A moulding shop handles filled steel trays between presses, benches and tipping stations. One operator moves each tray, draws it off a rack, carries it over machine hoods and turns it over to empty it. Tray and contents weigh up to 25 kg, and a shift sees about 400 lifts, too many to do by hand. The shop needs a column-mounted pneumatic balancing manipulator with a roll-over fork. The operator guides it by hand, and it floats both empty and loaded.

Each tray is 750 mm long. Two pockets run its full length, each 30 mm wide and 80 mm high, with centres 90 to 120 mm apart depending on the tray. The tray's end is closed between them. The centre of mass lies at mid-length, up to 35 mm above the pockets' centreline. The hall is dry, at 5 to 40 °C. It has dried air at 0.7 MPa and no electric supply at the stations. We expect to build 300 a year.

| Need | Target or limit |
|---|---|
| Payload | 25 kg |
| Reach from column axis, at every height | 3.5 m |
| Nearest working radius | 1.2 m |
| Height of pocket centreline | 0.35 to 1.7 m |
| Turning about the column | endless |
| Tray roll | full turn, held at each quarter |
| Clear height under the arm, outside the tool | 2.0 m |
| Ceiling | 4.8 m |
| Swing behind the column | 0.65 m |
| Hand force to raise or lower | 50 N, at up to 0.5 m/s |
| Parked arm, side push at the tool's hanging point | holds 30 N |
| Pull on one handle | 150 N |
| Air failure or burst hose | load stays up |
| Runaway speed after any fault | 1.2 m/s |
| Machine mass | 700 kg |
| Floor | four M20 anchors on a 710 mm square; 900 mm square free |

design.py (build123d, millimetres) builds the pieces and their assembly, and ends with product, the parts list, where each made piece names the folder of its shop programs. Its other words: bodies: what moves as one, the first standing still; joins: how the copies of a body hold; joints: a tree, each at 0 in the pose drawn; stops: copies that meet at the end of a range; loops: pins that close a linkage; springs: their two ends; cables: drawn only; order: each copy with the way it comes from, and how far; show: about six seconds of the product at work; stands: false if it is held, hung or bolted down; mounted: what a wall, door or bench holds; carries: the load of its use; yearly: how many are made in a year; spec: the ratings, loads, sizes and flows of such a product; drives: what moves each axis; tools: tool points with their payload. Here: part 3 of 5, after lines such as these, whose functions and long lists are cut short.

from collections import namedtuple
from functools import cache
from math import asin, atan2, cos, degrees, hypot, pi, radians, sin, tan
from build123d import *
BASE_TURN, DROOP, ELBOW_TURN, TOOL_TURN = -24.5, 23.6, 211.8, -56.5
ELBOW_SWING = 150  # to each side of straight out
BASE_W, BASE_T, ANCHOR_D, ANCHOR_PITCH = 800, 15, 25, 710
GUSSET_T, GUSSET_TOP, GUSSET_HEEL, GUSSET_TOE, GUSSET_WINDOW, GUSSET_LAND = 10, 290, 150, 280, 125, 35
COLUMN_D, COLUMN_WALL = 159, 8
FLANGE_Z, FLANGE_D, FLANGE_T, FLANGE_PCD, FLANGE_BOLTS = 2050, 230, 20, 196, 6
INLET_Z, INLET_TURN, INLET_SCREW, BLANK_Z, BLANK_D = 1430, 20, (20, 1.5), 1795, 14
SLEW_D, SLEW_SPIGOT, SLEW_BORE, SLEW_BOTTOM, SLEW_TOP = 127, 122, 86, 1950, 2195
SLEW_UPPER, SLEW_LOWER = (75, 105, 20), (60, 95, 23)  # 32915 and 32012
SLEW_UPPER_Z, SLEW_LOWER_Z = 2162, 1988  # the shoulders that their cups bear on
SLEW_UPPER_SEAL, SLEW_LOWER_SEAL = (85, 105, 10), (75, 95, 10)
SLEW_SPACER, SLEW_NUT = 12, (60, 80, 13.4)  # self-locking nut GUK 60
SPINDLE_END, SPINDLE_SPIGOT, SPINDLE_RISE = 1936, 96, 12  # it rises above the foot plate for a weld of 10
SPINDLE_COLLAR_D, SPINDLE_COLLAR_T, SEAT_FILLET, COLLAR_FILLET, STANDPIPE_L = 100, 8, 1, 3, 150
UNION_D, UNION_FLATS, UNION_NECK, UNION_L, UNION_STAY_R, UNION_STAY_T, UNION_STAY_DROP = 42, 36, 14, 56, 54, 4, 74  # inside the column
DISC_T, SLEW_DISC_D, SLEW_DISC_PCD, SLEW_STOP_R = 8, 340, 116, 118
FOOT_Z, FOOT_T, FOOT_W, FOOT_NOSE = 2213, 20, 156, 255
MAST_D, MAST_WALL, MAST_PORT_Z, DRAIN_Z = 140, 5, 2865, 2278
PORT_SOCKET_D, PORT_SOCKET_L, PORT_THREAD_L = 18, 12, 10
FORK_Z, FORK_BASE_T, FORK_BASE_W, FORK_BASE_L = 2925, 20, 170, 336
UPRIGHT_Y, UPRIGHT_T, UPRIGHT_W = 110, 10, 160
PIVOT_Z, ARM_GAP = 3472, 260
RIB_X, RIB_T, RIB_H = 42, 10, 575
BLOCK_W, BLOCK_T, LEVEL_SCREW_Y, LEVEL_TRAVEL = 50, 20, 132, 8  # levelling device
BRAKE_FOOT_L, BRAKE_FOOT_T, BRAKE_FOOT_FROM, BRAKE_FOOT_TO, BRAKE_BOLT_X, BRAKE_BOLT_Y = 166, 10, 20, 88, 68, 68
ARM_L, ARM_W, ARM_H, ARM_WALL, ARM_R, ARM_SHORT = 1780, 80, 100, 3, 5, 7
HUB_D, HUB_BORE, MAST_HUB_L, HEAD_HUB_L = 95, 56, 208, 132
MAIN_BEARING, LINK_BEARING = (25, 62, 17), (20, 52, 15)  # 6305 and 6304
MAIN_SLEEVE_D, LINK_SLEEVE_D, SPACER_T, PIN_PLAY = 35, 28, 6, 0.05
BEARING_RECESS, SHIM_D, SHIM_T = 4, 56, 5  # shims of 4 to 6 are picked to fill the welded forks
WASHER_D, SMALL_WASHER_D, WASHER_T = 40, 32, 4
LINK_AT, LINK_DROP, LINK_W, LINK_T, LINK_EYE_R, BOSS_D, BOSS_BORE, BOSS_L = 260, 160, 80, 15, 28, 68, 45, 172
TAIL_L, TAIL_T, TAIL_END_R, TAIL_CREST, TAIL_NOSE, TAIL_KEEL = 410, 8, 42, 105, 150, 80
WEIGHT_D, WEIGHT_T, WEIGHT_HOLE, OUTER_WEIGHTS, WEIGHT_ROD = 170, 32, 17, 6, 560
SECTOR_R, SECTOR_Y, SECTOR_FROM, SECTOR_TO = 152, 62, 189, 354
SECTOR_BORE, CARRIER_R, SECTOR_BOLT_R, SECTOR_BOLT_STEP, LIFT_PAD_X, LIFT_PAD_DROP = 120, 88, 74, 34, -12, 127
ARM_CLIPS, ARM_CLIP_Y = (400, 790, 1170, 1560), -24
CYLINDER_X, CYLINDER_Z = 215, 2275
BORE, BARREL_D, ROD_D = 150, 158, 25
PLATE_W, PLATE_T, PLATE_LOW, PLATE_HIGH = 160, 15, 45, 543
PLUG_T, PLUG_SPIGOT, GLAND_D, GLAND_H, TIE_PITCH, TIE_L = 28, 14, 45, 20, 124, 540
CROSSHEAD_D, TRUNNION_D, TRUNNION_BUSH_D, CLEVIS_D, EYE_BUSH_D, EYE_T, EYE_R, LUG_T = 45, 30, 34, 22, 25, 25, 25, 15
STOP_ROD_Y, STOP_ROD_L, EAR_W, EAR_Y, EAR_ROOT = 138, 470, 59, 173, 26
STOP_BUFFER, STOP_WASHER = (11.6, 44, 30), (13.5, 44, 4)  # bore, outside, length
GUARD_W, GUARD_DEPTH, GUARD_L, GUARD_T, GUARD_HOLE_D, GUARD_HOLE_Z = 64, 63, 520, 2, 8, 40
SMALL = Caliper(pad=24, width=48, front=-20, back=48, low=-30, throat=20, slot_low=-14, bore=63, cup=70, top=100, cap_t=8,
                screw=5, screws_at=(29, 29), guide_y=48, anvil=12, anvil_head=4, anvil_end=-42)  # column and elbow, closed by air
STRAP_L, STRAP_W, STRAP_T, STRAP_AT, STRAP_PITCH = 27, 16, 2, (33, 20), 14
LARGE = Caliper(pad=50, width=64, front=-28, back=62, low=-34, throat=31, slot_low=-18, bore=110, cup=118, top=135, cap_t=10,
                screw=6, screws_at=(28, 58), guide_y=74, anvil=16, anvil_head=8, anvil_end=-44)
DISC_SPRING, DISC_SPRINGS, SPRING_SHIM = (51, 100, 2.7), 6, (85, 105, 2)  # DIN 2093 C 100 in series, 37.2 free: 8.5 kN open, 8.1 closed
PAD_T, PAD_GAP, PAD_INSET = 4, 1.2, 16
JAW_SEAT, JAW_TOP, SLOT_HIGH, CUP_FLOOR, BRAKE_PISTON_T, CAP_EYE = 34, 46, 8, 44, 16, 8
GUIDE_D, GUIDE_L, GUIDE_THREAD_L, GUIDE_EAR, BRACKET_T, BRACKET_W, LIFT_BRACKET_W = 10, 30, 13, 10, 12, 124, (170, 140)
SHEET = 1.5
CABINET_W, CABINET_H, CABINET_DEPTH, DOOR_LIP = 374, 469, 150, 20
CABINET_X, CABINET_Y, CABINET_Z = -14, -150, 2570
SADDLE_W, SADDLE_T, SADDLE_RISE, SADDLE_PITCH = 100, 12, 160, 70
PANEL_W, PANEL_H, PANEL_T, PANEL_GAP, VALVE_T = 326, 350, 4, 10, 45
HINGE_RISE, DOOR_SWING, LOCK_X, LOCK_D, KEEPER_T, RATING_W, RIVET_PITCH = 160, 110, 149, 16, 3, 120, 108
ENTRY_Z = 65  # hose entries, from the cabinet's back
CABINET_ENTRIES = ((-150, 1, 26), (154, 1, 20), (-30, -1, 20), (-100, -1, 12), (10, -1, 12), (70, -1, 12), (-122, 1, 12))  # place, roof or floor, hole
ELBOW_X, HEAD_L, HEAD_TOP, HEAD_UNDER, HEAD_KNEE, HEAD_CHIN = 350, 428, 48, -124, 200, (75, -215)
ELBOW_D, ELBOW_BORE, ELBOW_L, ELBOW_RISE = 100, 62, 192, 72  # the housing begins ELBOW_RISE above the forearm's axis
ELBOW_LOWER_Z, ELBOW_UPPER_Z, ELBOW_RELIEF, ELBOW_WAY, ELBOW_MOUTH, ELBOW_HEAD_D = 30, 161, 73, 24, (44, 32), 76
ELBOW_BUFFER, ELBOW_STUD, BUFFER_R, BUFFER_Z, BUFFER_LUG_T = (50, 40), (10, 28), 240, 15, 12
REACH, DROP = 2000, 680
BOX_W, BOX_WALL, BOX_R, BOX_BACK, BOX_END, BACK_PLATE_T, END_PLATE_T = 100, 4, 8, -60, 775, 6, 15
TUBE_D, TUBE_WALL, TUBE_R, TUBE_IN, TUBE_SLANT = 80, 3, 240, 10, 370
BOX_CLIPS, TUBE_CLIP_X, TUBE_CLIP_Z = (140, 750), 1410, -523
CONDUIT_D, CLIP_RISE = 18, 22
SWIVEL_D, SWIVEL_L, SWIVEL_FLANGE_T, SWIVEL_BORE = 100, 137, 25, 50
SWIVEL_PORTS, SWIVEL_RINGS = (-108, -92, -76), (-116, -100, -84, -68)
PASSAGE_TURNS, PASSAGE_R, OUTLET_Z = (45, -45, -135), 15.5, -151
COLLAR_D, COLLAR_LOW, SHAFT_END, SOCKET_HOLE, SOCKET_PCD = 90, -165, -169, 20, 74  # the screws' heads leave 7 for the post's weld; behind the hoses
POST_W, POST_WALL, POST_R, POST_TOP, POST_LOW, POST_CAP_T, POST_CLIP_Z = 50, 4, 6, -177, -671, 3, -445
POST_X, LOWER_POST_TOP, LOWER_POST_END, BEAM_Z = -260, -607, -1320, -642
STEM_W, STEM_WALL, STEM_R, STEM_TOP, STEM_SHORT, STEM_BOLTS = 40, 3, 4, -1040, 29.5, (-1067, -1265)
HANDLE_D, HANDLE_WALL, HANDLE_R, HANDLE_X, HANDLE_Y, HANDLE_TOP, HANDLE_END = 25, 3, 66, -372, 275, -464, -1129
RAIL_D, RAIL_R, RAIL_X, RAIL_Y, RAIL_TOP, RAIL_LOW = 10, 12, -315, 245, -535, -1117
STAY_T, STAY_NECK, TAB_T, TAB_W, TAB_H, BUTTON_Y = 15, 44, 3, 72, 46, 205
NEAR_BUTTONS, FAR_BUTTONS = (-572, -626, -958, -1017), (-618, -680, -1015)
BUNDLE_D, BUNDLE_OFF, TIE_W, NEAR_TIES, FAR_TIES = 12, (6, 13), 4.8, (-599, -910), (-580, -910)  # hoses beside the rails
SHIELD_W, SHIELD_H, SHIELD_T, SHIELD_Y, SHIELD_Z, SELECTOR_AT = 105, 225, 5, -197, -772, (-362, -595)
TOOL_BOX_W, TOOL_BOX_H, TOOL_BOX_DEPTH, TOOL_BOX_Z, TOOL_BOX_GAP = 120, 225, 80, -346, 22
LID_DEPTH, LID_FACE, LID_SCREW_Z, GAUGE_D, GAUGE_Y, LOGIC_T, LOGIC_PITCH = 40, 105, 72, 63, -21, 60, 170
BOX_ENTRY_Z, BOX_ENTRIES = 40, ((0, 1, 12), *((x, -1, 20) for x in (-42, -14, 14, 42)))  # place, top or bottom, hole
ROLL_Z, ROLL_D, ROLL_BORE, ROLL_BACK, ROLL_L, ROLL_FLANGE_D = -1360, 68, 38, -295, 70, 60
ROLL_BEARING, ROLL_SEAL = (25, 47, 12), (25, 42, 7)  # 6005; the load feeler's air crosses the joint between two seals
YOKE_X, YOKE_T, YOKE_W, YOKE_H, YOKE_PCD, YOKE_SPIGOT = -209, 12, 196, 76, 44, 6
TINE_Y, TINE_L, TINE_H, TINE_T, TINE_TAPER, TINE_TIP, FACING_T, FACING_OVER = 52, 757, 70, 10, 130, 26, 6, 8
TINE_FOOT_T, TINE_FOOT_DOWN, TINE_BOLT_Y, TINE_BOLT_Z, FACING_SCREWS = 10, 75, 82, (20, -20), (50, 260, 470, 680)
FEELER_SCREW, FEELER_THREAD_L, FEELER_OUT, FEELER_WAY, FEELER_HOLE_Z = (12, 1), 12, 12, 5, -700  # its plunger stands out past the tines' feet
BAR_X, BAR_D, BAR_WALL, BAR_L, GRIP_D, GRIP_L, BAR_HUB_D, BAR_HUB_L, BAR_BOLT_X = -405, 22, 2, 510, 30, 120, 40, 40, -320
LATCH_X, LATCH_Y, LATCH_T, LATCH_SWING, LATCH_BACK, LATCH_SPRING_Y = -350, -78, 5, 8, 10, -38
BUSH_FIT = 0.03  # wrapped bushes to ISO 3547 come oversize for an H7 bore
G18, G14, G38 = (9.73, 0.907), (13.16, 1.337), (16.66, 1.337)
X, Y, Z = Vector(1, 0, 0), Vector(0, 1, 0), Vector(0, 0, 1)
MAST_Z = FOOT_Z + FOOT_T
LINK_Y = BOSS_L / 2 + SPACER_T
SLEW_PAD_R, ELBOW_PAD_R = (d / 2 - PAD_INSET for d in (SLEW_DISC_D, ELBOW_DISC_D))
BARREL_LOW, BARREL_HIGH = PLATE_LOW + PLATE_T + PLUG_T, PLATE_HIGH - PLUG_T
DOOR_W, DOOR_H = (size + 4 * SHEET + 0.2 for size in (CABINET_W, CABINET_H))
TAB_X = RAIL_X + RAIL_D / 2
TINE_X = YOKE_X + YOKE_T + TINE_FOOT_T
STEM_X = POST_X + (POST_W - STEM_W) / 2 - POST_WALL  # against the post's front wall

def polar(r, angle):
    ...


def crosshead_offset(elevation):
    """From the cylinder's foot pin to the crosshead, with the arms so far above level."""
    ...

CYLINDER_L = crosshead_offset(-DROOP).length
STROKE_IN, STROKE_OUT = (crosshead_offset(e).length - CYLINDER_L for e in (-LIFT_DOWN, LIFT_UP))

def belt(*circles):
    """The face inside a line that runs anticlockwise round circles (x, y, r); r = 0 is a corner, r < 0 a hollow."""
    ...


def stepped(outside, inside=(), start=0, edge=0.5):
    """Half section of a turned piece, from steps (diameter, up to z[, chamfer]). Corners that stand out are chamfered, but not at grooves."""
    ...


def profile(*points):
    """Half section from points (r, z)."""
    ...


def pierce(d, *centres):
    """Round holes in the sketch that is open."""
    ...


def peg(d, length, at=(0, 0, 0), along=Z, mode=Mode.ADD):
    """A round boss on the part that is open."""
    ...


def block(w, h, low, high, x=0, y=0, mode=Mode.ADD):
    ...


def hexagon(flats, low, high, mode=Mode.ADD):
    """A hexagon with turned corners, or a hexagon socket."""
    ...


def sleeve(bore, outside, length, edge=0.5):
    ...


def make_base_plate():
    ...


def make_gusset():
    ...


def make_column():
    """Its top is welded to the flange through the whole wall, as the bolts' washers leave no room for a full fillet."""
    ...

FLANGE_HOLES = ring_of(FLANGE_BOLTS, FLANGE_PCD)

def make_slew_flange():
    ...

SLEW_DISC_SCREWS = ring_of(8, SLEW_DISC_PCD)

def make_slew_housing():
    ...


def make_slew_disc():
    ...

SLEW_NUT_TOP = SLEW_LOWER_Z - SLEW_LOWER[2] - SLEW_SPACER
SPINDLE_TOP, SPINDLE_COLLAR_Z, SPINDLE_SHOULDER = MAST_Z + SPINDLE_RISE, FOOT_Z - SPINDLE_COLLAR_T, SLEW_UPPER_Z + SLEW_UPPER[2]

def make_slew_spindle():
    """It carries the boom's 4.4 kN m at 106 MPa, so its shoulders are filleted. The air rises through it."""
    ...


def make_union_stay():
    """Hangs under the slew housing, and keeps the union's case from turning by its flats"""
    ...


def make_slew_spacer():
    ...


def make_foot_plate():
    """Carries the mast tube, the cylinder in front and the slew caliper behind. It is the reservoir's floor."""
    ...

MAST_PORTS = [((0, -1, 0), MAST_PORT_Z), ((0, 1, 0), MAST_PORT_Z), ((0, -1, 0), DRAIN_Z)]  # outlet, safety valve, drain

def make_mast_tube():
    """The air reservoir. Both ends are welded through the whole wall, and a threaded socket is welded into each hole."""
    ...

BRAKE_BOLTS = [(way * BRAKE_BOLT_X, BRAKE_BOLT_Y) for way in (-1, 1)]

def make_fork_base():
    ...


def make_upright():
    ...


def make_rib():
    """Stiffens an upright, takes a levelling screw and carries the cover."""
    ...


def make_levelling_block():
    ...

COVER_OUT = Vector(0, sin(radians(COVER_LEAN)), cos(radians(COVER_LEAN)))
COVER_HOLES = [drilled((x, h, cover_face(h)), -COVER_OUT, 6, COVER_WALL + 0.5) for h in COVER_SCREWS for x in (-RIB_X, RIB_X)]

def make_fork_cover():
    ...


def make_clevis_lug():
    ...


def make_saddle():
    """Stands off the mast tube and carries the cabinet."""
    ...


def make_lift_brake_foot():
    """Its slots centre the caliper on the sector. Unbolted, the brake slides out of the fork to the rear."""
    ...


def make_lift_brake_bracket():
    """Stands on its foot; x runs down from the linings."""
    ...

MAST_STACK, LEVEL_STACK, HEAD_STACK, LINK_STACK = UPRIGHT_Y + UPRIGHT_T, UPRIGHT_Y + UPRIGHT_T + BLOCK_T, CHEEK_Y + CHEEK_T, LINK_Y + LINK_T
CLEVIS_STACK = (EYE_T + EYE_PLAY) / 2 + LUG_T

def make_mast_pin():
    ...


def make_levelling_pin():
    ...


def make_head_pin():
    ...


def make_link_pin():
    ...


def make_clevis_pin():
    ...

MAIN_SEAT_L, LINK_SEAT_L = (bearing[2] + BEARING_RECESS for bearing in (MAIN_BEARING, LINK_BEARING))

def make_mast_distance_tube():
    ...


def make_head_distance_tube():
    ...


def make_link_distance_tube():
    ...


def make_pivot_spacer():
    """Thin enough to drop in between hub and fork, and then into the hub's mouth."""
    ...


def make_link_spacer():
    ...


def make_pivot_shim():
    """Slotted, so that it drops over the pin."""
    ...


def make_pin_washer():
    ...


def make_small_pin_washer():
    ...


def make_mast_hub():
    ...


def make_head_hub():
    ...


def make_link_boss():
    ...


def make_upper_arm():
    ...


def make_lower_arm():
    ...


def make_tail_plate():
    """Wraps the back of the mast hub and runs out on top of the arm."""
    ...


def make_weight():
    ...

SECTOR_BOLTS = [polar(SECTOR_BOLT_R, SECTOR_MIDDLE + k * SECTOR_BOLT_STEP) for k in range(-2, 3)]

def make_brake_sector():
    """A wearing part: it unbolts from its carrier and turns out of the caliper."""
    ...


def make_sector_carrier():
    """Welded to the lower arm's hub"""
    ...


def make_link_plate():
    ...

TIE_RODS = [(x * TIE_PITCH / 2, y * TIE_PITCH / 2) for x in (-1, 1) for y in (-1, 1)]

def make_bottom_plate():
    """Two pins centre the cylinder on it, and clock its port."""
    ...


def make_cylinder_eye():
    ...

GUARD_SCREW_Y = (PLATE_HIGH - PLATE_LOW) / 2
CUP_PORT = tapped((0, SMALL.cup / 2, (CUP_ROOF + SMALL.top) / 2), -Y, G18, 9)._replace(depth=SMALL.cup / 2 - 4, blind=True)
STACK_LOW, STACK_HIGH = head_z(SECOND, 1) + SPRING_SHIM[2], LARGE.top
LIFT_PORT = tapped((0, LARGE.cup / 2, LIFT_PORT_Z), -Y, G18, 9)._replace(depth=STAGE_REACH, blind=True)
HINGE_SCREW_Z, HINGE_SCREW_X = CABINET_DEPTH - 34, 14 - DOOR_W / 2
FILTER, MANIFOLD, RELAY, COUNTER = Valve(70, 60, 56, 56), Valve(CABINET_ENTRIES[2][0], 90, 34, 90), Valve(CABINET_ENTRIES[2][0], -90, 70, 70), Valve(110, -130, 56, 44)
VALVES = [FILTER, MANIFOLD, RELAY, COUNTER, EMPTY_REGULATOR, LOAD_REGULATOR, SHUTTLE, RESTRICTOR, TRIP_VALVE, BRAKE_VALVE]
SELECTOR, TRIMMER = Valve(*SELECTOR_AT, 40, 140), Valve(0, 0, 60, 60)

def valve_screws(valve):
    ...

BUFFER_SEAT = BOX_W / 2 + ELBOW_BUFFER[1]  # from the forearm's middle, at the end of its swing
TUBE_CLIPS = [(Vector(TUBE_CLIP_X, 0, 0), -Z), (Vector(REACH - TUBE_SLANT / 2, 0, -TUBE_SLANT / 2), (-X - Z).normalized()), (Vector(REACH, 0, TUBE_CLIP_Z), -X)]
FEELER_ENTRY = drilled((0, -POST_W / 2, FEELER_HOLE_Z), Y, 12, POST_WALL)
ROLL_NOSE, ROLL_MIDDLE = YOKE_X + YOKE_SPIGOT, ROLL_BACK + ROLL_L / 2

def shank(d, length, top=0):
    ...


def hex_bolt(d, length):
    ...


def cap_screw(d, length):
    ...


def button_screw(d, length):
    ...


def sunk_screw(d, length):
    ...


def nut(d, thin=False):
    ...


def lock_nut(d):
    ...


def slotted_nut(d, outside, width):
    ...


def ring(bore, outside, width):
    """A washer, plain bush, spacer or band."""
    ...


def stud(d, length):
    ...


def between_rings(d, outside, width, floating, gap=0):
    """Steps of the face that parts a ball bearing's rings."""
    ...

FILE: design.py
def inner_ring(d, outside, width, floating=False):
    with BuildPart() as part:
        revolve(stepped(between_rings(d, outside, width, floating), [(d, width)]), Axis.Z)
    return part.part


def outer_ring(d, outside, width, floating=False):
    with BuildPart() as part:
        revolve(stepped([(outside, width)], between_rings(d, outside, width, floating, 0.4)), Axis.Z)
    return part.part

def taper_cone(d, outside, width):
    """The inner ring with its rollers; its back face is up."""
    low, high = (d / 2 + share * (outside - d) / 2 for share in (0.3, 0.6))
    with BuildPart() as part:
        revolve(profile((d / 2, 0), (low, 0), (high, width), (d / 2 + 1, width), (d / 2, width - 1)), Axis.Z)
    return part.part


def taper_cup(d, outside, width):
    low, high = (d / 2 + share * (outside - d) / 2 + 0.05 for share in (0.3, 0.3 + 0.3 * 0.75))
    with BuildPart() as part:
        revolve(profile((low, 0), (outside / 2 - 0.5, 0), (outside / 2, 0.5), (outside / 2, 0.75 * width), (high, 0.75 * width)), Axis.Z)
    return part.part


def lip_seal(d, outside, width):
    r, rim = d / 2, outside / 2
    with BuildPart() as part:
        revolve(profile((r + 1, 0), (rim, 0), (rim, width), (rim - 1.5, width), (rim - 1.5, 2), (r + 2.5, 2), (r + 2, 0.8 * width), (r + 0.8, 0.8 * width), (r, 0.6 * width)), Axis.Z)
    return part.part


def u_cup(bore, outside, width):
    """A piston seal; its lips face the pressure below it."""
    r, rim = bore / 2, outside / 2
    with BuildPart() as part:
        revolve(profile((r, 0), (r + 1.8, 0), ((r + rim) / 2, width / 2), (rim - 1.5, 0), (rim + 0.9, 0), (rim + 0.9, 2), (rim - 0.6, width), (r, width)), Axis.Z)
    return part.part


def o_ring(bore, cord):
    with BuildPart() as part:
        Torus((bore + cord) / 2, cord / 2)
    return part.part


def disc_springs():
    """A stack in series, with an outer edge at each end."""
    r, rim, t, h = DISC_SPRING[0] / 2, DISC_SPRING[1] / 2, DISC_SPRING[2], (STACK_HIGH - STACK_LOW) / DISC_SPRINGS
    waists = [k * h for k in range(1, DISC_SPRINGS, 2)]
    outside = [p for z in waists for p in ((rim, z - h + t), (r + 1, z), (rim, z + h - t))]
    inside = [p for z in reversed(waists) for p in ((r, z + t), (r, z - t), (rim - 1, z - h))]
    with BuildPart() as part:
        revolve(profile((rim, 0), *outside, (rim, DISC_SPRINGS * h), (rim - 1, DISC_SPRINGS * h), *inside), Axis.Z)
    return part.part


def lining(cal):
    with BuildPart() as part:
        peg(cal.pad - 1, PAD_T)
    return part.part


def stud_buffer(size, stud):
    """A rubber buffer bonded to its stud."""
    with BuildPart() as part:
        shank(*stud)
        revolve(stepped([(*size, 2)]), Axis.Z)
    return part.part


def blanking_plug():
    with BuildPart() as part:
        revolve(stepped([(BLANK_D + 1, -COLUMN_WALL - 0.5), (BLANK_D, 0), (BLANK_D + 4, 1.5)], start=-COLUMN_WALL - 2.5), Axis.Z)
    return part.part


def grommet(hole, wall, bore, lip=2, barb=3):
    """Its groove lies from z = 0 down."""
    with BuildPart() as part:
        revolve(stepped([(hole + barb, -wall), (hole, 0), (hole + 6, lip)], [(bore, lip, 0)], start=-wall - lip), Axis.Z)
    return part.part


FITTING_H, ELBOW_H, ELBOW_OUT = 20, 14, 22


def straight_fitting(thread, hose, length):
    with BuildPart() as part:
        revolve(stepped([(thread[0], 0.5, 0), (hose + 6, FITTING_H - 3), (hose + 4, FITTING_H)], [(2 * hose / 3, FITTING_H - 12), (hose + 0.2, FITTING_H)], start=-length, edge=0.3), Axis.Z)
        hexagon(2 * hose / 3, -length, 2, Mode.SUBTRACT)
    return part.part


def elbow_fitting(thread, hose, length):
    """Its outlet swivels, and points along x."""
    d = thread[0]
    with BuildPart() as part:
        revolve(stepped([(d, 0.5, 0), (hose + 6, ELBOW_H + hose / 2 + 3)], start=-length), Axis.Z)
        hexagon(d + 3, 0.5, 5.5)
        peg(hose + 5, ELBOW_OUT, (0, 0, ELBOW_H), X)
        peg(hose + 0.2, ELBOW_OUT, (0, 0, ELBOW_H), X, Mode.SUBTRACT)
        peg(d / 2, ELBOW_H + length, (0, 0, -length), mode=Mode.SUBTRACT)
    return part.part


FERRULE_L = 30


def ferrule(at):
    """The crimped sleeve of a 12 mm hose that leaves along x, on the part that is open."""
    add(Plane(at, z_dir=X) * Solid.revolve(stepped([(15, 3, 0), (16.5, FERRULE_L - 3), (15, FERRULE_L)], [(12.2, FERRULE_L, 0)]), 360, Axis.Z))


def outlet_elbow():
    with BuildPart() as part:
        add(elbow_fitting(G14, 12, PORT_THREAD_L))
        ferrule((ELBOW_OUT, 0, ELBOW_H))
    return part.part


def screwed_valve(thread, length, steps):
    """A round valve body on a male thread and a hexagon."""
    with BuildPart() as part:
        revolve(stepped([(thread[0], 0.5, 0), *steps], [(thread[0] / 2, 4, 0), (0, steps[-1][1])], start=-length), Axis.Z)
        hexagon(steps[0][0] + 1, 0.5, 8)
    return part.part


BLOCKING_H, BLOCKING_OUT, BLOCKING_PILOT_H, BURST_L = 22, 36, 43, 32


def burst_valve():
    """An air fuse between the cylinder's port and the blocking valve."""
    with BuildPart() as part:
        revolve(stepped([(G38[0], 0.5, 0), (21, BURST_L)], [(9, BURST_L - 13), (G38[0], BURST_L)], start=-11), Axis.Z)
        hexagon(22, 0.5, 12)
        peg(9, 12, mode=Mode.SUBTRACT)
    return part.part


def blocking_valve():
    """A banjo valve with a bleed button on top; its hose and its pilot hose leave along x."""
    with BuildPart() as part:
        add(screwed_valve(G38, 11, [(21, 10), (26, 36), (16, 50), (6, 53)]))
        peg(20, BLOCKING_OUT, (0, 0, BLOCKING_H), X)
        peg(12.2, 16, (BLOCKING_OUT, 0, BLOCKING_H), -X, Mode.SUBTRACT)
        ferrule((BLOCKING_OUT, 0, BLOCKING_H))
        peg(11, ELBOW_OUT, (0, 0, BLOCKING_PILOT_H), X)
        peg(6.2, 12, (ELBOW_OUT, 0, BLOCKING_PILOT_H), -X, Mode.SUBTRACT)
    return part.part


QUICK_L = 32


def quick_exhaust_valve():
    """It empties the lift caliper on the spot, through the silencer round its waist."""
    with BuildPart() as part:
        revolve(stepped([(G18[0], 0.5, 0), (17, 10), (19, 22), (17, QUICK_L)], [(5, QUICK_L - 8), (G18[0], QUICK_L)], start=-6), Axis.Z)
        hexagon(17, 0.5, 7)
        peg(5, 7, mode=Mode.SUBTRACT)
    return part.part


def vent_silencer():
    with BuildPart() as part:
        add(screwed_valve(G14, 8, [(16, 30)]))
        peg(18, 46, (0, 0, 20), X)
    return part.part


UNION_PORT, UNION_BEARING = -UNION_NECK - UNION_L, (-UNION_NECK - 14, -UNION_NECK - 4)


def union_rotor():
    with BuildPart() as part:
        revolve(stepped([(19.9, UNION_BEARING[0]), (31.9, UNION_BEARING[1]), (19.9, -UNION_NECK + 1), (22, 0), (G38[0], 12)], [(9, 12)], start=-UNION_NECK - 26), Axis.Z)
        hexagon(24, -10, 0)
        peg(9, 12, (0, 0, -11), mode=Mode.SUBTRACT)
    return part.part


def union_stator():
    with BuildPart() as part:
        revolve(stepped([(UNION_D, -UNION_NECK, 1.5)], [(G38[0], UNION_PORT + 12), (12, -UNION_NECK - 26), (20, UNION_BEARING[0]), (32, UNION_BEARING[1]), (20, -UNION_NECK)], start=UNION_PORT), Axis.Z)
        for way in (1, -1):
            block(UNION_D, 10, UNION_PORT, UNION_PORT + 20, y=way * (UNION_FLATS / 2 + 5), mode=Mode.SUBTRACT)
    return part.part


def pipe(length):
    return sleeve(12, G38[0], length)


BULKHEAD_IN, BULKHEAD_OUT = 24, 16


def inlet_bulkhead():
    """Screws into the column's wall from outside, with the hose already in its push-in end."""
    with BuildPart() as part:
        hexagon(24, 0, BULKHEAD_OUT)
        revolve(stepped([(17.5, -10), (INLET_SCREW[0], 0, 0)], start=-BULKHEAD_IN), Axis.Z)
        revolve(stepped([(12.2, -10), (9, BULKHEAD_OUT - 12), (G38[0], BULKHEAD_OUT)], start=-BULKHEAD_IN, edge=0), Axis.Z, mode=Mode.SUBTRACT)
    return part.part


def inlet_valve():
    """A check valve with a coupling plug for the shop's air. Uncoupled, its button vents the whole machine through the plug."""
    with BuildPart() as part:
        hexagon(22, 0, 14)
        revolve(stepped([(G38[0], 0, 0), (21, 16), (12, 26), (10, 30), (12, 35)], start=-10), Axis.Z)
        peg(7, 15, (0, 0, 7), Y)
        peg(7.5, 45, (0, 0, -10), mode=Mode.SUBTRACT)
    return part.part


def conduit_clip(on_tube=0):
    """An open clip on a foot, flat or hollowed for a tube; its screw lies under the conduit, which runs along x."""
    with BuildPart() as part:
        block(16, 18, -1.5 if on_tube else 0, CLIP_RISE - 4)
        if on_tube:
            peg(on_tube, 16, (-8, 0, -on_tube / 2), X, Mode.SUBTRACT)
        peg(CONDUIT_D + 7, 16, (-8, 0, CLIP_RISE), X)
        peg(CONDUIT_D + 0.4, 16, (-8, 0, CLIP_RISE), X, Mode.SUBTRACT)
        block(16, 13, CLIP_RISE, 2 * CLIP_RISE, mode=Mode.SUBTRACT)
        peg(3.4, CLIP_RISE, mode=Mode.SUBTRACT)
        peg(7, CLIP_RISE, (0, 0, CLIP_FOOT), mode=Mode.SUBTRACT)
    return part.part


def cable_tie():
    """Drawn round a rail at the origin and a bundle of hoses along x."""
    span, rail, bundle = hypot(*BUNDLE_OFF), RAIL_D / 2, BUNDLE_D / 2 + 0.1
    with BuildPart() as part:
        with BuildSketch():
            add(belt((0, 0, rail + 1.2), (span, 0, bundle + 1.2)))
            with Locations((span + bundle + 2, 0)):
                Rectangle(4, 6)
            add(belt((0, 0, rail), (span, 0, bundle)), mode=Mode.SUBTRACT)
        extrude(amount=TIE_W / 2, both=True)
    return part.part


CLIP_FOOT, HINGE_T, HINGE_W, KNUCKLE_D = 6, 8, 30, 10
DOOR_Z = CABINET_DEPTH + SHEET
KNUCKLE_X, KNUCKLE_Z = -DOOR_W / 2 - KNUCKLE_D / 2 - 0.5, DOOR_Z - DOOR_LIP + 1


def frame_leaf():
    """The half of a corner hinge on the cabinet's side, in the cabinet's frame; it carries the pin."""
    middle = -CABINET_W / 2 - HINGE_T / 2
    with BuildPart() as part:
        block(HINGE_T, HINGE_W, HINGE_SCREW_Z - 8, KNUCKLE_Z - 7, x=middle)
        for way in (1, -1):
            peg(KNUCKLE_D, 8, (KNUCKLE_X, way * HINGE_W / 2, KNUCKLE_Z), -Y * way)
            block(6, 8, KNUCKLE_Z - 12, KNUCKLE_Z, x=KNUCKLE_X + 1, y=way * (HINGE_W / 2 - 4))
        peg(4, HINGE_W, (KNUCKLE_X, -HINGE_W / 2, KNUCKLE_Z), Y)
        peg(5.5, HINGE_T, (-CABINET_W / 2, 0, HINGE_SCREW_Z), -X, Mode.SUBTRACT)
    return part.part


def door_leaf():
    """The half that reaches round the door's corner."""
    with BuildPart() as part:
        block(28, HINGE_W, DOOR_Z, DOOR_Z + HINGE_T, x=8 - DOOR_W / 2)
        block(6, HINGE_W, KNUCKLE_Z + 7, DOOR_Z, x=-DOOR_W / 2 - 3)
        block(6, HINGE_W - 16.2, KNUCKLE_Z, DOOR_Z, x=-DOOR_W / 2 - 3)
        peg(KNUCKLE_D, HINGE_W - 16.2, (KNUCKLE_X, 8.1 - HINGE_W / 2, KNUCKLE_Z), Y)
        peg(4.1, HINGE_W, (KNUCKLE_X, -HINGE_W / 2, KNUCKLE_Z), Y, Mode.SUBTRACT)
        peg(5, HINGE_T - 1, (HINGE_SCREW_X, 0, DOOR_Z), mode=Mode.SUBTRACT)
    return part.part


LOCK_L, CAM_T = 6, 3
CAM_Z = -LOCK_L - 0.1 - CAM_T


def lock_housing():
    with BuildPart() as part:
        revolve(stepped([(LOCK_D, 0), (24, 4, 1)], [(10, 4, 0)], start=-LOCK_L), Axis.Z)
    return part.part


def lock_ring_nut():
    with BuildPart() as part:
        hexagon(20, 0, 3)
        peg(LOCK_D, 3, mode=Mode.SUBTRACT)
    return part.part


def lock_cylinder():
    with BuildPart() as part:
        revolve(stepped([(9.9, 4.05, 0), (16, 9, 1)], start=CAM_Z + CAM_T), Axis.Z)
        block(6.9, 6.9, CAM_Z + 0.2, CAM_Z + CAM_T)
        block(2, 9, 4, 9, mode=Mode.SUBTRACT)
        peg(5, 8, (0, 0, CAM_Z), mode=Mode.SUBTRACT)
    return part.part


def lock_key():
    with BuildPart() as part:
        block(2, 9, 4, 14)
        with BuildSketch(Plane.YZ):
            with Locations((0, 23)):
                RectangleRounded(22, 20, 7)
            pierce(4, (0, 28))
        extrude(amount=2, both=True)
    return part.part


def lock_cam():
    """Its cranked tip draws the door onto the cabinet."""
    with BuildPart() as part:
        block(36, 16, CAM_Z, CAM_Z + CAM_T, x=10)
        block(10, 16, CAM_Z, -SHEET - KEEPER_T - 0.05, x=23)
        block(7, 7, CAM_Z, 0, mode=Mode.SUBTRACT)
    return part.part


def dial(d, low, high, x=0, y=0):
    """A pressure gauge's case, with its rim, ticks and hand."""
    peg(d, high - low, (x, y, low))
    peg(d - 5, 1.5, (x, y, high - 1.5), mode=Mode.SUBTRACT)
    with Locations((x, y, high - 1.5)):
        with PolarLocations(0.36 * d, 11, -45, 270, endpoint=True):
            Box(0.1 * d, 0.8, 0.8, mode=Mode.SUBTRACT)
        Box(0.5 * d, 1.5, 1.6, rotation=(0, 0, 50))


PORT_Z = VALVE_T + 12


def valve_body(valve, ports):
    """A valve's block with its two screw holes and push-in ports (x, y, hose) in the front."""
    block(valve.w, valve.h, 0, VALVE_T)
    for x, y in valve_screws(valve._replace(x=0, y=0)):
        peg(5.5, VALVE_T, (x, y, 0), mode=Mode.SUBTRACT)
    for x, y, hose in ports:
        peg(hose + 5, PORT_Z - VALVE_T, (x, y, VALVE_T))
        peg(hose + 0.2, 10, (x, y, PORT_Z - 10), mode=Mode.SUBTRACT)


SIDE_PORT_Z, SIDE_PORT_L = 25, 14
SHUTTLE_PORTS, RESTRICTOR_PORTS, TRIP_PORTS, BRAKE_PORTS = ([(12 * k - 6 * (count - 1), 0, 6) for k in range(count)] for count in (4, 2, 6, 5))
REGULATOR_PORTS = [(-20, 20, 6), (20, -20, 6)]
MANIFOLD_PORTS = [(0, 26, 6), (0, 8, 6), (0, -10, 6)]
RELAY_PORTS, COUNTER_PORTS = [(24, -24, 6)], [(-20, 13, 6)]
SELECTOR_PORTS, TRIMMER_PORTS = [(0, 45, 4), (0, -45, 4)], [(-20, 20, 4), (20, -20, 4)]
FILTER_DRAIN = 100  # below the filter's body
FUSE_L, FUSE_THREAD_L, FUSE_TAPPING = 50, 10, 10
SOFT_START_L = MANIFOLD.y - MANIFOLD.h / 2 - FUSE_L - RELAY.y - RELAY.h / 2  # overspeed valve and soft-start valve join manifold and relay


def side_port(at, along):
    peg(18, SIDE_PORT_L, (*at, SIDE_PORT_Z), along)
    peg(12.2, SIDE_PORT_L, (*at, SIDE_PORT_Z), along, Mode.SUBTRACT)


def filter_regulator():
    half, middle = FILTER.h / 2, VALVE_T / 2
    with BuildPart() as part:
        valve_body(FILTER, [])
        peg(40, 50, (0, half, middle), Y)
        peg(42, 85, (0, -half, middle), -Y)
        peg(12, FILTER_DRAIN, (0, -half, middle), -Y)
        peg(6.2, 10, (0, -half - FILTER_DRAIN, middle), Y, Mode.SUBTRACT)
        dial(50, VALVE_T, VALVE_T + 26)
        for way in (1, -1):
            side_port((way * FILTER.w / 2, 0), X * way)
    return part.part


def manifold():
    with BuildPart() as part:
        valve_body(MANIFOLD, MANIFOLD_PORTS)
        side_port((MANIFOLD.w / 2, FILTER.y - MANIFOLD.y), X)
        peg(G38[0], FUSE_THREAD_L + 2, (0, -MANIFOLD.h / 2, SIDE_PORT_Z), Y, Mode.SUBTRACT)
    return part.part


def inline_valve(steps, nut):
    """A round body on a G3/8 thread, with a hexagon and a 6 mm tapping along x."""
    revolve(stepped([(G38[0], 0, 0), *steps], start=-FUSE_THREAD_L), Axis.Z)
    hexagon(steps[0][0] + 1, nut, nut + 12)
    peg(11, PORT_Z - SIDE_PORT_Z, (0, 0, FUSE_TAPPING), X)
    peg(6.2, 10, (PORT_Z - SIDE_PORT_Z, 0, FUSE_TAPPING), -X, Mode.SUBTRACT)
    peg(10, steps[-1][1] + FUSE_THREAD_L, (0, 0, -FUSE_THREAD_L), mode=Mode.SUBTRACT)


def overspeed_valve():
    """An air fuse with a thread at each end; its tapping lies behind its seat."""
    with BuildPart() as part:
        inline_valve([(23, FUSE_L), (G38[0], FUSE_L + FUSE_THREAD_L)], FUSE_L - 12)
    return part.part


def soft_start_valve():
    """Its tapping is its pilot."""
    with BuildPart() as part:
        inline_valve([(31, SOFT_START_L)], SOFT_START_L - 12)
        peg(G38[0], FUSE_THREAD_L + 2, (0, 0, SOFT_START_L), -Z, Mode.SUBTRACT)
    return part.part


def fall_valve():
    """An air fuse in the relay's exhaust, ending in a silencer; its tapping lies before its seat."""
    with BuildPart() as part:
        inline_valve([(23, 32), (26, 55)], 18)
    return part.part


def regulator(valve, ports):
    with BuildPart() as part:
        valve_body(valve, ports)
        peg(32, 38, (0, valve.h / 2, VALVE_T / 2), Y)
        dial(40, VALVE_T, VALVE_T + 24)
    return part.part


def relay():
    with BuildPart() as part:
        valve_body(RELAY, RELAY_PORTS)
        peg(44, 14, (0, 0, VALVE_T))
        peg(G38[0], FUSE_THREAD_L + 2, (RELAY.w / 2, 0, SIDE_PORT_Z), -X, Mode.SUBTRACT)  # exhaust
        side_port((0, -RELAY.h / 2), -Y)
        peg(G38[0], FUSE_THREAD_L + 2, (0, RELAY.h / 2, SIDE_PORT_Z), -Y, Mode.SUBTRACT)
    return part.part


def row_valve(valve, ports):
    with BuildPart() as part:
        valve_body(valve, ports)
    return part.part


def counter():
    with BuildPart() as part:
        valve_body(COUNTER, COUNTER_PORTS)
        block(34, 12, VALVE_T - 2, VALVE_T, mode=Mode.SUBTRACT)
    return part.part


def selector():
    with BuildPart() as part:
        valve_body(SELECTOR, SELECTOR_PORTS)
        peg(26, 16, (-SELECTOR.w / 2, 0, VALVE_T / 2), -X)
        block(16, 30, VALVE_T / 2 - 3, VALVE_T / 2 + 3, x=-SELECTOR.w / 2 - 24)
    return part.part


HAND_VALVE_L, HAND_VALVE_W = 48, 46


def hand_valve():
    """Screws onto the neck of its push button; its ports face the rail."""
    with BuildPart() as part:
        with BuildSketch():
            RectangleRounded(HAND_VALVE_W + 4, HAND_VALVE_W, 5)
        extrude(amount=HAND_VALVE_L)
        peg(22, 14, mode=Mode.SUBTRACT)
        for y in (-10, 10):
            peg(9, 8, (HAND_VALVE_W / 2 + 2, y, 30), X)
    return part.part


def push_button():
    """A mushroom in a guard ring."""
    with BuildPart() as part:
        revolve(stepped([(22, 0), (40, 32, 2)], [(0, 22), (34, 32)], start=-TAB_T - 11), Axis.Z)
        peg(29, 7, (0, 0, 22))
    return part.part


def logic_block():
    with BuildPart() as part:
        block(30, LOGIC_PITCH + 20, 0, 5)
        block(104, 110, 0, LOGIC_T)
        for way in (1, -1):
            peg(4.5, 5, (0, way * LOGIC_PITCH / 2, 0), mode=Mode.SUBTRACT)
        for x, way, _ in BOX_ENTRIES:
            peg(15, 8, (x, way * 55, BOX_ENTRY_Z - SHEET), Y * way)
        peg(G14[0], 14, (0, GAUGE_Y, LOGIC_T - 14), mode=Mode.SUBTRACT)
    return part.part


def tool_gauge():
    face = LID_FACE + 2 - SHEET - LOGIC_T
    with BuildPart() as part:
        shank(G14[0], 11)
        block(14, 14, 0, face - 28)
        dial(GAUGE_D, face - 28, face)
    return part.part


def load_feeler():
    """A back-pressure sensor: it bleeds its line until a load presses the plunger."""
    neck, tip = YOKE_T - YOKE_SPIGOT, TINE_X + FEELER_OUT - ROLL_NOSE
    with BuildPart() as part:
        revolve(stepped([(FEELER_SCREW[0], 0, 0), (14, neck, 0), (8, tip, 2)], [(FEELER_WAY, -2, 0), (0, tip)], start=-FEELER_THREAD_L), Axis.Z)
        hexagon(14, neck, neck + 5)
    return part.part


def grip():
    with BuildPart() as part:
        revolve(stepped([(GRIP_D + 7, 5, 1.5), (GRIP_D, GRIP_L, 2)], [(BAR_D - 0.8, GRIP_L - 3), (0, GRIP_L)]), Axis.Z)
    return part.part


def tube_plug():
    with BuildPart() as part:
        revolve(stepped([(HANDLE_D - 2 * HANDLE_WALL + 0.6, 0), (HANDLE_D, 3, 1)], start=-12), Axis.Z)
    return part.part


# ================================================================== frames
def frame(at, z_dir, x_dir=None):
    return Plane(at, x_dir=x_dir, z_dir=z_dir).location


def standing(y, x=0, z=0):
    """For a plate drawn in x and z, whose thickness runs from y toward the viewer."""
    return Pos(x, y, z) * Rot(90, 0, 0)


def pair(y, thickness, **place):
    """Two such plates whose inner faces lie y to each side, the near one first."""
    return [standing(-y, **place), standing(y + thickness, **place)]


def ends(pivot, out):
    """Both ends of a pivot, each facing outward, the near one first."""
    return [pivot * turn * Pos(0, 0, out) for turn in (Rot(0, 0, 0), FLIP)]


def facing(x, y=0, z=0, way=1):
    """For a piece whose axis runs along the tines."""
    return frame((x, y, z), X * way, Y * way)


def point(place, *at):
    return (place * Pos(*at)).position


def way_of(place, direction=Z):
    return point(place, *direction) - place.position


FLIP = Rot(180, 0, 0)
WORLD = Pos(0, 0, 0)
BASE, FLANGE = Rot(0, 0, BASE_TURN), Pos(0, 0, FLANGE_Z) * Rot(0, 0, -6)
INLET, BLANK = (Rot(0, 0, INLET_TURN) * facing(COLUMN_D / 2, 0, z) for z in (INLET_Z, BLANK_Z))
UNION_INLET, UNION_STAY = Pos(0, 0, SPINDLE_END + UNION_PORT) * FLIP, Pos(UNION_STAY_R, 0, SLEW_BOTTOM) * FLIP
UPPER, LOWER = (Pos(0, 0, z) * Rot(0, DROOP, 0) for z in (PIVOT_Z, PIVOT_Z - ARM_GAP))
LINK, HEAD = (Pos(point(UPPER, x, 0, 0)) for x in (LINK_AT, ARM_L))
CYLINDER = frame((CYLINDER_X, 0, CYLINDER_Z), crosshead_offset(-DROOP), Y.cross(crosshead_offset(-DROOP)))
CROSSHEAD = CYLINDER * frame((0, 0, CYLINDER_L), Y, -Z)
ELBOW = HEAD * Pos(ELBOW_X, 0, ELBOW_RISE - ARM_GAP)
FOREARM = HEAD * Pos(ELBOW_X, 0, -ARM_GAP) * Rot(0, 0, ELBOW_TURN)
SWIVEL = FOREARM * Pos(REACH, 0, -DROP)
TOOL = Pos(SWIVEL.position) * Rot(0, 0, TOOL_TURN)
FORK = TOOL * Pos(0, 0, ROLL_Z)  # latched level
ROLL = FORK * facing(0)
ROLL_INLET, POST_ENTRY = FORK * Pos(ROLL_MIDDLE, 0, ROLL_D / 2), TOOL * Pos(POST_X, 0, 0) * frame(FEELER_ENTRY.at, -Y)
LATCH = FORK * Pos(LATCH_X, LATCH_Y, 0)
CABINET = standing(CABINET_Y, CABINET_X, CABINET_Z)
DOOR = CABINET * Pos(0, 0, DOOR_Z) * FLIP
LOCK = CABINET * Pos(LOCK_X, 0, DOOR_Z) * Rot(0, 0, -90)
PANEL = CABINET * Pos(0, 0, SHEET + PANEL_GAP + PANEL_T)
TOOL_BOX = TOOL * standing(-POST_W / 2 - TOOL_BOX_GAP, 0, TOOL_BOX_Z)
STAY = TOOL * standing(STAY_T / 2)
SHIELD = TOOL * facing(TAB_X, SHIELD_Y, SHIELD_Z)
TRIMMER_SEAT = SHIELD * FLIP

MAIN_PIVOTS = [arm * standing(0, x) for x in (0, ARM_L) for arm in (UPPER, LOWER)]  # mast upper and lower, head upper and lower
MAIN_HUBS, MAIN_STACKS = [MAST_HUB_L / 2] * 2 + [HEAD_HUB_L / 2] * 2, [MAST_STACK, LEVEL_STACK, HEAD_STACK, HEAD_STACK]
LINK_PIVOTS = [arm * standing(0, LINK_AT) for arm in (UPPER, LOWER)]
CLEVIS = standing(0, CYLINDER_X, CYLINDER_Z)
MAIN_BEARINGS = [p for pivot, half in zip(MAIN_PIVOTS, MAIN_HUBS) for p in ends(pivot, half - MAIN_SEAT_L)]
LINK_BEARINGS = [p for pivot in LINK_PIVOTS for p in ends(pivot, BOSS_L / 2 - LINK_SEAT_L)]
SHIMS = [p for pivot, half in zip(MAIN_PIVOTS, MAIN_HUBS) for p in pair(half + SPACER_T - SHIM_T, SHIM_T, x=pivot.position.X, z=pivot.position.Z)]
PIN_ENDS = [*(p for pivot, half in zip(MAIN_PIVOTS, MAIN_STACKS) for p in ends(pivot, half)), CROSSHEAD * FLIP * Pos(0, 0, LINK_STACK + 0.5)]
SMALL_PIN_ENDS = [*(p for pivot in LINK_PIVOTS for p in ends(pivot, LINK_STACK)), *ends(CLEVIS, CLEVIS_STACK)]
SIDES = [Rot(0, 0, 0), Rot(0, 0, 180)]  # the fork's near and far side
COVERS = [side * standing(-UPRIGHT_Y, 0, FORK_Z) for side in SIDES]
LEVEL_SCREWS = [side * frame((0, -LEVEL_SCREW_Y, PIVOT_Z - ARM_GAP), X * way, Z) for side in SIDES for way in (1, -1)]
TAIL = UPPER * standing(0, -TAIL_L)
WEIGHT_SEATS = [0] + [WEIGHT_T + TAIL_T + k * WEIGHT_T for k in range(OUTER_WEIGHTS)]
WEIGHT_STACK = WEIGHT_SEATS[-1] + WEIGHT_T
STOP_ROD = CYLINDER * Pos(0, STOP_ROD_Y, 0)
STOP = STOP_ROD * Pos(0, 0, PLATE_HIGH - STROKE_OUT) * FLIP  # the face of the buffer that meets the top plate; it takes only the surplus of thrust
STOP_NUT = STOP * Pos(0, 0, STOP_BUFFER[2] + STOP_WASHER[2])
SECTOR = LOWER * standing(SECTOR_Y + DISC_T / 2)
GUARD = CYLINDER * standing(EAR_Y + GUARD_T, 0, (PLATE_LOW + PLATE_HIGH + PLATE_T) / 2)
CYLINDER_PORT = CYLINDER * frame((0, -BARREL_D / 2, PLATE_LOW + PLATE_T + PLUG_T / 2), -Y, (-1, 0, -2))
BLOCKING = CYLINDER_PORT * Pos(0, 0, BURST_L)
RESERVOIR_PORTS = [frame(Vector(way) * (MAST_D / 2 - MAST_WALL - 1 + PORT_SOCKET_L) + Z * z, way, X) for way, z in MAST_PORTS]

CALIPERS = [frame((-SLEW_PAD_R, 0, SLEW_TOP + DISC_T / 2), Z, -X), FOREARM * frame((-ELBOW_PAD_R, 0, ELBOW_RISE - DISC_T / 2), -Z, -X),
            frame((LIFT_PAD_X, SECTOR_Y, PIVOT_Z - ARM_GAP - LIFT_PAD_DROP), -Y, -Z)]  # slew, elbow, lift
CALIPER_SIZES, SMALL_CALIPERS, LIFT_CALIPER = (SMALL, SMALL, LARGE), CALIPERS[:2], CALIPERS[2]
BOOSTER = LIFT_CALIPER * Rot(0, 0, 180)
QUICK_EXHAUST = BOOSTER * frame(LIFT_PORT.at, Y, (-1, 0, 0.6))
CUP_OUTLETS = (-X, Z - X)  # the elbow's points down, so that its hose passes well under the forearm's back plate
CUP_PORTS = [*(place * frame(CUP_PORT.at, Y, way) for place, way in zip(SMALL_CALIPERS, CUP_OUTLETS)), QUICK_EXHAUST * Pos(0, 0, QUICK_L)]
STRAPS = [place * frame((STRAP_AT[0], way * SMALL.width / 2, STRAP_AT[1]), Y * way, X) for place in SMALL_CALIPERS for way in (-1, 1)]
GUIDES = [place * Pos(0, way * cal.guide_y, 0) for place, cal in zip(CALIPERS, CALIPER_SIZES) for way in (-1, 1)]

CLIPS = [*(UPPER * frame((x, ARM_CLIP_Y, -ARM_H / 2), -Z, X) for x in ARM_CLIPS), *(FOREARM * frame((x, 0, -BOX_W / 2), -Z, X) for x in BOX_CLIPS),
         TOOL * frame((POST_W / 2, 0, POST_CLIP_Z), X, -Z), *(FOREARM * frame(centre + way * (TUBE_D / 2), way, way.cross(Y)) for centre, way in TUBE_CLIPS)]
FLAT_CLIPS = len(CLIPS) - len(TUBE_CLIPS)
ENTRIES = [CABINET * frame((x, way * CABINET_H / 2, ENTRY_Z), Y * way) for x, way, _ in CABINET_ENTRIES]
TOOL_ENTRIES = [TOOL_BOX * frame((x, way * TOOL_BOX_H / 2, BOX_ENTRY_Z), Y * way) for x, way, _ in BOX_ENTRIES]
SWIVEL_INLETS = [SWIVEL * frame((-SWIVEL_D / 2, 0, z), -X) for z in SWIVEL_PORTS]

SWIVEL_OUTLETS = [TOOL * frame((*polar(COLLAR_D / 2, turn), OUTLET_Z), (*polar(1, turn), 0), -Z) for turn in PASSAGE_TURNS]
BUTTONS = [TOOL * frame((TAB_X, way * BUTTON_Y, z), X, Y * way) for way, heights in ((-1, NEAR_BUTTONS), (1, FAR_BUTTONS)) for z in heights]
TIES = [TOOL * frame((RAIL_X, way * RAIL_Y, z), Z, (BUNDLE_OFF[0], way * BUNDLE_OFF[1], 0)) for way, heights in ((-1, NEAR_TIES), (1, FAR_TIES)) for z in heights]
SWUNG = [ELBOW * Pos(0, 0, -ELBOW_RISE) * Rot(0, 0, way * ELBOW_SWING) for way in (-1, 1)]  # the forearm at the ends of its swing
BUFFERS = [swung * frame((BUFFER_R, way * BUFFER_SEAT, BUFFER_Z), Y * -way) for swung, way in zip(SWUNG, (-1, 1))]
SOFT_START, FALL = PANEL * frame((RELAY.x, RELAY.y + RELAY.h / 2, SIDE_PORT_Z), Y, Z), PANEL * frame((RELAY.x + RELAY.w / 2, RELAY.y, SIDE_PORT_Z), X, Z)
OVERSPEED = SOFT_START * Pos(0, 0, SOFT_START_L)
TINES = [FORK * frame((TINE_X, way * (TINE_Y + FACING_T), 0), Y * way, X) for way in (-1, 1)]
FACINGS = [tine * FLIP for tine in TINES]
VALVE_SCREWS = [*(PANEL * Pos(*p) for valve in VALVES for p in valve_screws(valve)), *(STAY * Pos(*p, STAY_T) for p in valve_screws(SELECTOR)),
                *(TRIMMER_SEAT * Pos(*p) for p in valve_screws(TRIMMER))]
PANEL_SCREWS = 2 * len(VALVES)


def each(piece, places, up=0):
    """A copy at each place, raised along that place's own z."""
    return [place * Pos(0, 0, up) * piece for place in places]


def over(place, points, z=0):
    return [place * Pos(x, y, z) for x, y in points]


def on_panel(valve):
    return PANEL * Pos(valve.x, valve.y)


if __name__ == "__main__":
    slew_upper, slew_lower = Pos(0, 0, SLEW_UPPER_Z), Pos(0, 0, SLEW_LOWER_Z) * FLIP
    elbow_upper, elbow_lower = ELBOW * Pos(0, 0, ELBOW_UPPER_Z), ELBOW * Pos(0, 0, ELBOW_LOWER_Z) * FLIP
    flange_bolts = over(FLANGE, FLANGE_HOLES)
    flange_nuts = [place * FLIP for place in flange_bolts]
    cover_screws = [cover * frame(hole.at, COVER_OUT) for cover in COVERS for hole in COVER_HOLES]
    tie_rods = over(CYLINDER, TIE_RODS)
    guard_screws = [GUARD * Pos(0, y, 0) * FLIP for y in (-GUARD_SCREW_Y, GUARD_SCREW_Y)]
    door_screws = over(DOOR, [(HINGE_SCREW_X, HINGE_RISE), (HINGE_SCREW_X, -HINGE_RISE)], SHEET)
    gland = CYLINDER * Pos(0, 0, BARREL_HIGH - PLUG_SPIGOT)
    hinges = over(CABINET, [(0, -HINGE_RISE), (0, HINGE_RISE)])
    hinge_sides = [place * frame((-CABINET_W / 2, 0, HINGE_SCREW_Z), -X) for place in hinges]
    roll_bearings = ends(ROLL * Pos(0, 0, ROLL_MIDDLE), ROLL_L / 2 - ROLL_BEARING[2])
    index = ROLL * Pos(0, 0, ROLL_BACK) * FLIP
    bar_bolt = FORK * Pos(BAR_BOLT_X, 0, 0)
    stem_bolts = [TOOL * facing(STEM_X + STEM_W / 2 - STEM_WALL, 0, z, -1) for z in STEM_BOLTS]
    tine_bolts = [FORK * facing(YOKE_X, way * TINE_BOLT_Y, z, -1) for way in (-1, 1) for z in TINE_BOLT_Z]
    brake_bolts = over(WORLD, BRAKE_BOLTS, FORK_Z + BRAKE_FOOT_T)
    spring_seat = FORK * facing(BAR_X + BAR_D / 2, LATCH_Y + LATCH_SPRING_Y)
    assembly = Compound(children=[
        # base, column and slew unit
        BASE * make_base_plate(),  # Base plate-1
        *each(make_gusset(), [BASE * Rot(0, 0, 45 + 90 * k) * standing(GUSSET_T / 2, 0, BASE_T) for k in range(4)]),  # Gusset
        Pos(0, 0, BASE_T) * Rot(0, 0, INLET_TURN) * make_column(),  # Column-1
        *each(make_slew_flange(), [FLANGE * Pos(0, 0, -FLANGE_T), FLANGE]),  # Slew flange
        *each(ring(15, 28, 2.5), flange_bolts + flange_nuts, FLANGE_T),  # Flange washer
        *each(hex_bolt(14, 60), flange_bolts, FLANGE_T + 2.5),  # Flange bolt
        *each(nut(14), flange_nuts, FLANGE_T + 2.5),  # Flange nut
        Pos(0, 0, SLEW_BOTTOM) * make_slew_housing(),  # Slew housing-1
        slew_upper * taper_cup(*SLEW_UPPER),  # Slew upper cup-1
        slew_upper * taper_cone(*SLEW_UPPER),  # Slew upper cone-1
        slew_lower * taper_cup(*SLEW_LOWER),  # Slew lower cup-1
        slew_lower * taper_cone(*SLEW_LOWER),  # Slew lower cone-1
        Pos(0, 0, SLEW_TOP) * FLIP * lip_seal(*SLEW_UPPER_SEAL),  # Slew upper seal-1
        Pos(0, 0, SLEW_NUT_TOP + 0.5) * lip_seal(*SLEW_LOWER_SEAL),  # Slew lower seal-1
        Pos(0, 0, SLEW_TOP) * make_slew_disc(),  # Slew disc-1
        *each(sunk_screw(5, 20), over(WORLD, SLEW_DISC_SCREWS, SLEW_TOP + DISC_T)),  # Slew disc screw
        Pos(0, 0, SPINDLE_END) * make_slew_spindle(),  # Slew spindle-1
        Pos(0, 0, SLEW_NUT_TOP) * make_slew_spacer(),  # Slew spacer-1
        Pos(0, 0, SLEW_NUT_TOP) * FLIP * slotted_nut(*SLEW_NUT),  # Slew nut-1
        Pos(0, 0, SPINDLE_END) * union_rotor(),  # Union rotor-1
        Pos(0, 0, SPINDLE_END) * union_stator(),  # Union stator-1
        UNION_INLET * straight_fitting(G38, 12, 9),  # Union fitting-1
        UNION_STAY * ring(6.4, 12, UNION_STAY_DROP),  # Union spacer-1
        Pos(0, 0, SLEW_BOTTOM - UNION_STAY_DROP - UNION_STAY_T) * make_union_stay(),  # Union stay-1
        UNION_STAY * Pos(0, 0, UNION_STAY_DROP + UNION_STAY_T) * cap_screw(6, 90),  # Union screw-1
        Pos(0, 0, SPINDLE_TOP - 12) * pipe(STANDPIPE_L),  # Standpipe-1
        INLET * inlet_bulkhead(),  # Inlet bulkhead-1
        INLET * Pos(0, 0, BULKHEAD_OUT) * inlet_valve(),  # Inlet check valve-1
        BLANK * blanking_plug(),  # Blanking plug-1
        # mast and fork
        Pos(0, 0, FOOT_Z) * make_foot_plate(),  # Foot plate-1
        Pos(0, 0, MAST_Z) * make_mast_tube(),  # Mast tube-1
        *each(ring(G14[0], PORT_SOCKET_D, PORT_SOCKET_L), RESERVOIR_PORTS, -PORT_SOCKET_L),  # Port socket
        Pos(0, 0, FORK_Z - FORK_BASE_T) * make_fork_base(),  # Fork base-1
        *each(make_upright(), COVERS),  # Upright
        *each(make_rib(), [side * frame((x + RIB_T / 2, -MAST_STACK, FORK_Z), -X, -Y) for side in SIDES for x in (RIB_X, -RIB_X)]),  # Rib
        *each(make_clevis_lug(), pair(CLEVIS_STACK - LUG_T, LUG_T, x=CYLINDER_X, z=CYLINDER_Z)),  # Clevis lug
        *each(make_saddle(), [Pos(0, 0, CABINET_Z + z - SADDLE_T / 2) for z in (-SADDLE_RISE, SADDLE_RISE)]),  # Saddle
        LIFT_CALIPER * Pos(0, 0, JAW_SEAT - BRACKET_T) * make_lift_brake_bracket(),  # Lift brake bracket-1
        Pos(0, 0, FORK_Z) * make_lift_brake_foot(),  # Lift brake foot-1
        *each(ring(10.5, 20, 2), brake_bolts),  # Brake foot washer
        *each(hex_bolt(10, 25), brake_bolts, 2),  # Brake foot bolt
        *each(make_levelling_block(), over(COVERS[0], [(0, PIVOT_Z - ARM_GAP - FORK_Z)]) + over(COVERS[1], [(0, PIVOT_Z - ARM_GAP - FORK_Z)]), UPRIGHT_T),  # Levelling block
        *each(hex_bolt(12, 35), LEVEL_SCREWS, BLOCK_W / 2 + 35),  # Levelling screw
        *each(nut(12, thin=True), LEVEL_SCREWS, RIB_X + RIB_T / 2),  # Levelling nut
        *each(make_fork_cover(), COVERS),  # Fork cover
        *each(ring(5.2, 10, 1), cover_screws),  # Cover washer
        *each(button_screw(5, 12), cover_screws, 1),  # Cover screw
        RESERVOIR_PORTS[0] * outlet_elbow(),  # Outlet elbow-1
        RESERVOIR_PORTS[1] * screwed_valve(G14, PORT_THREAD_L, [(18, 30), (14, 44)]),  # Safety valve-1
        RESERVOIR_PORTS[2] * screwed_valve(G14, PORT_THREAD_L, [(16, 18), (8, 22), (14, 28)]),  # Drain cock-1
        # parallelogram
        UPPER * make_upper_arm(),  # Upper arm-1
        LOWER * make_lower_arm(),  # Lower arm-1
        *each(make_mast_hub(), MAIN_PIVOTS[:2]),  # Mast hub
        *each(make_head_hub(), MAIN_PIVOTS[2:]),  # Head hub
        *each(make_link_boss(), LINK_PIVOTS),  # Link boss
        *each(make_tail_plate(), [UPPER * place for place in pair(WEIGHT_T, TAIL_T)]),  # Tail plate
        SECTOR * make_brake_sector(),  # Brake sector-1
        SECTOR * Pos(0, 0, -DISC_T) * make_sector_carrier(),  # Sector carrier-1
        *each(hex_bolt(8, 16), [place * FLIP for place in over(SECTOR, SECTOR_BOLTS)], DISC_T),  # Sector bolt
        *each(make_weight(), [place for seat in WEIGHT_SEATS for place in ends(TAIL, seat)]),  # Weight
        TAIL * Pos(0, 0, WEIGHT_ROD / 2) * stud(16, WEIGHT_ROD),  # Weight rod-1
        *each(ring(17, 30, 3), ends(TAIL, WEIGHT_STACK)),  # Weight washer
        *each(lock_nut(16), ends(TAIL, WEIGHT_STACK + 3)),  # Weight nut
        *each(outer_ring(*MAIN_BEARING), MAIN_BEARINGS),  # Main outer ring
        *each(inner_ring(*MAIN_BEARING), MAIN_BEARINGS),  # Main inner ring
        *each(make_mast_distance_tube(), MAIN_PIVOTS[:2], MAIN_SEAT_L - MAST_HUB_L / 2),  # Mast distance tube
        *each(make_head_distance_tube(), MAIN_PIVOTS[2:], MAIN_SEAT_L - HEAD_HUB_L / 2),  # Head distance tube
        *each(make_pivot_spacer(), [place * Pos(0, 0, MAIN_SEAT_L + SPACER_T - SHIM_T) * FLIP for place in MAIN_BEARINGS]),  # Pivot spacer
        *each(make_pivot_shim(), SHIMS),  # Pivot shim
        MAIN_PIVOTS[0] * make_mast_pin(),  # Mast pin-1
        MAIN_PIVOTS[1] * make_levelling_pin(),  # Levelling pin-1
        *each(make_head_pin(), MAIN_PIVOTS[2:]),  # Head pin
        *each(make_pin_washer(), PIN_ENDS),  # Pin washer
        *each(hex_bolt(10, 25), PIN_ENDS, WASHER_T),  # Pin screw
        *each(make_link_plate(), [LINK * side * standing(-LINK_Y) for side in SIDES]),  # Link plate
        *each(outer_ring(*LINK_BEARING), LINK_BEARINGS),  # Link outer ring
        *each(inner_ring(*LINK_BEARING), LINK_BEARINGS),  # Link inner ring
        *each(make_link_distance_tube(), LINK_PIVOTS, LINK_SEAT_L - BOSS_L / 2),  # Link distance tube
        *each(make_link_spacer(), [place * Pos(0, 0, LINK_SEAT_L + SPACER_T) * FLIP for place in LINK_BEARINGS]),  # Link spacer
        *each(make_link_pin(), LINK_PIVOTS),  # Link pin
        *each(make_small_pin_washer(), SMALL_PIN_ENDS),  # Small pin washer
        *each(hex_bolt(8, 20), SMALL_PIN_ENDS, WASHER_T),  # Small pin screw
        *each(ring(TRUNNION_D, TRUNNION_BUSH_D + BUSH_FIT, LINK_T), ends(CROSSHEAD * FLIP, LINK_Y)),  # Link bush
        # balancing cylinder
        CLEVIS * make_clevis_pin(),  # Clevis pin-1
        CYLINDER * standing(EYE_T / 2) * make_cylinder_eye(),  # Cylinder eye-1
        CYLINDER * standing(EYE_T / 2) * ring(CLEVIS_D, EYE_BUSH_D + BUSH_FIT, EYE_T),  # Eye bush-1
        CYLINDER * Pos(0, 0, PLATE_LOW) * make_bottom_plate(),  # Bottom plate-1
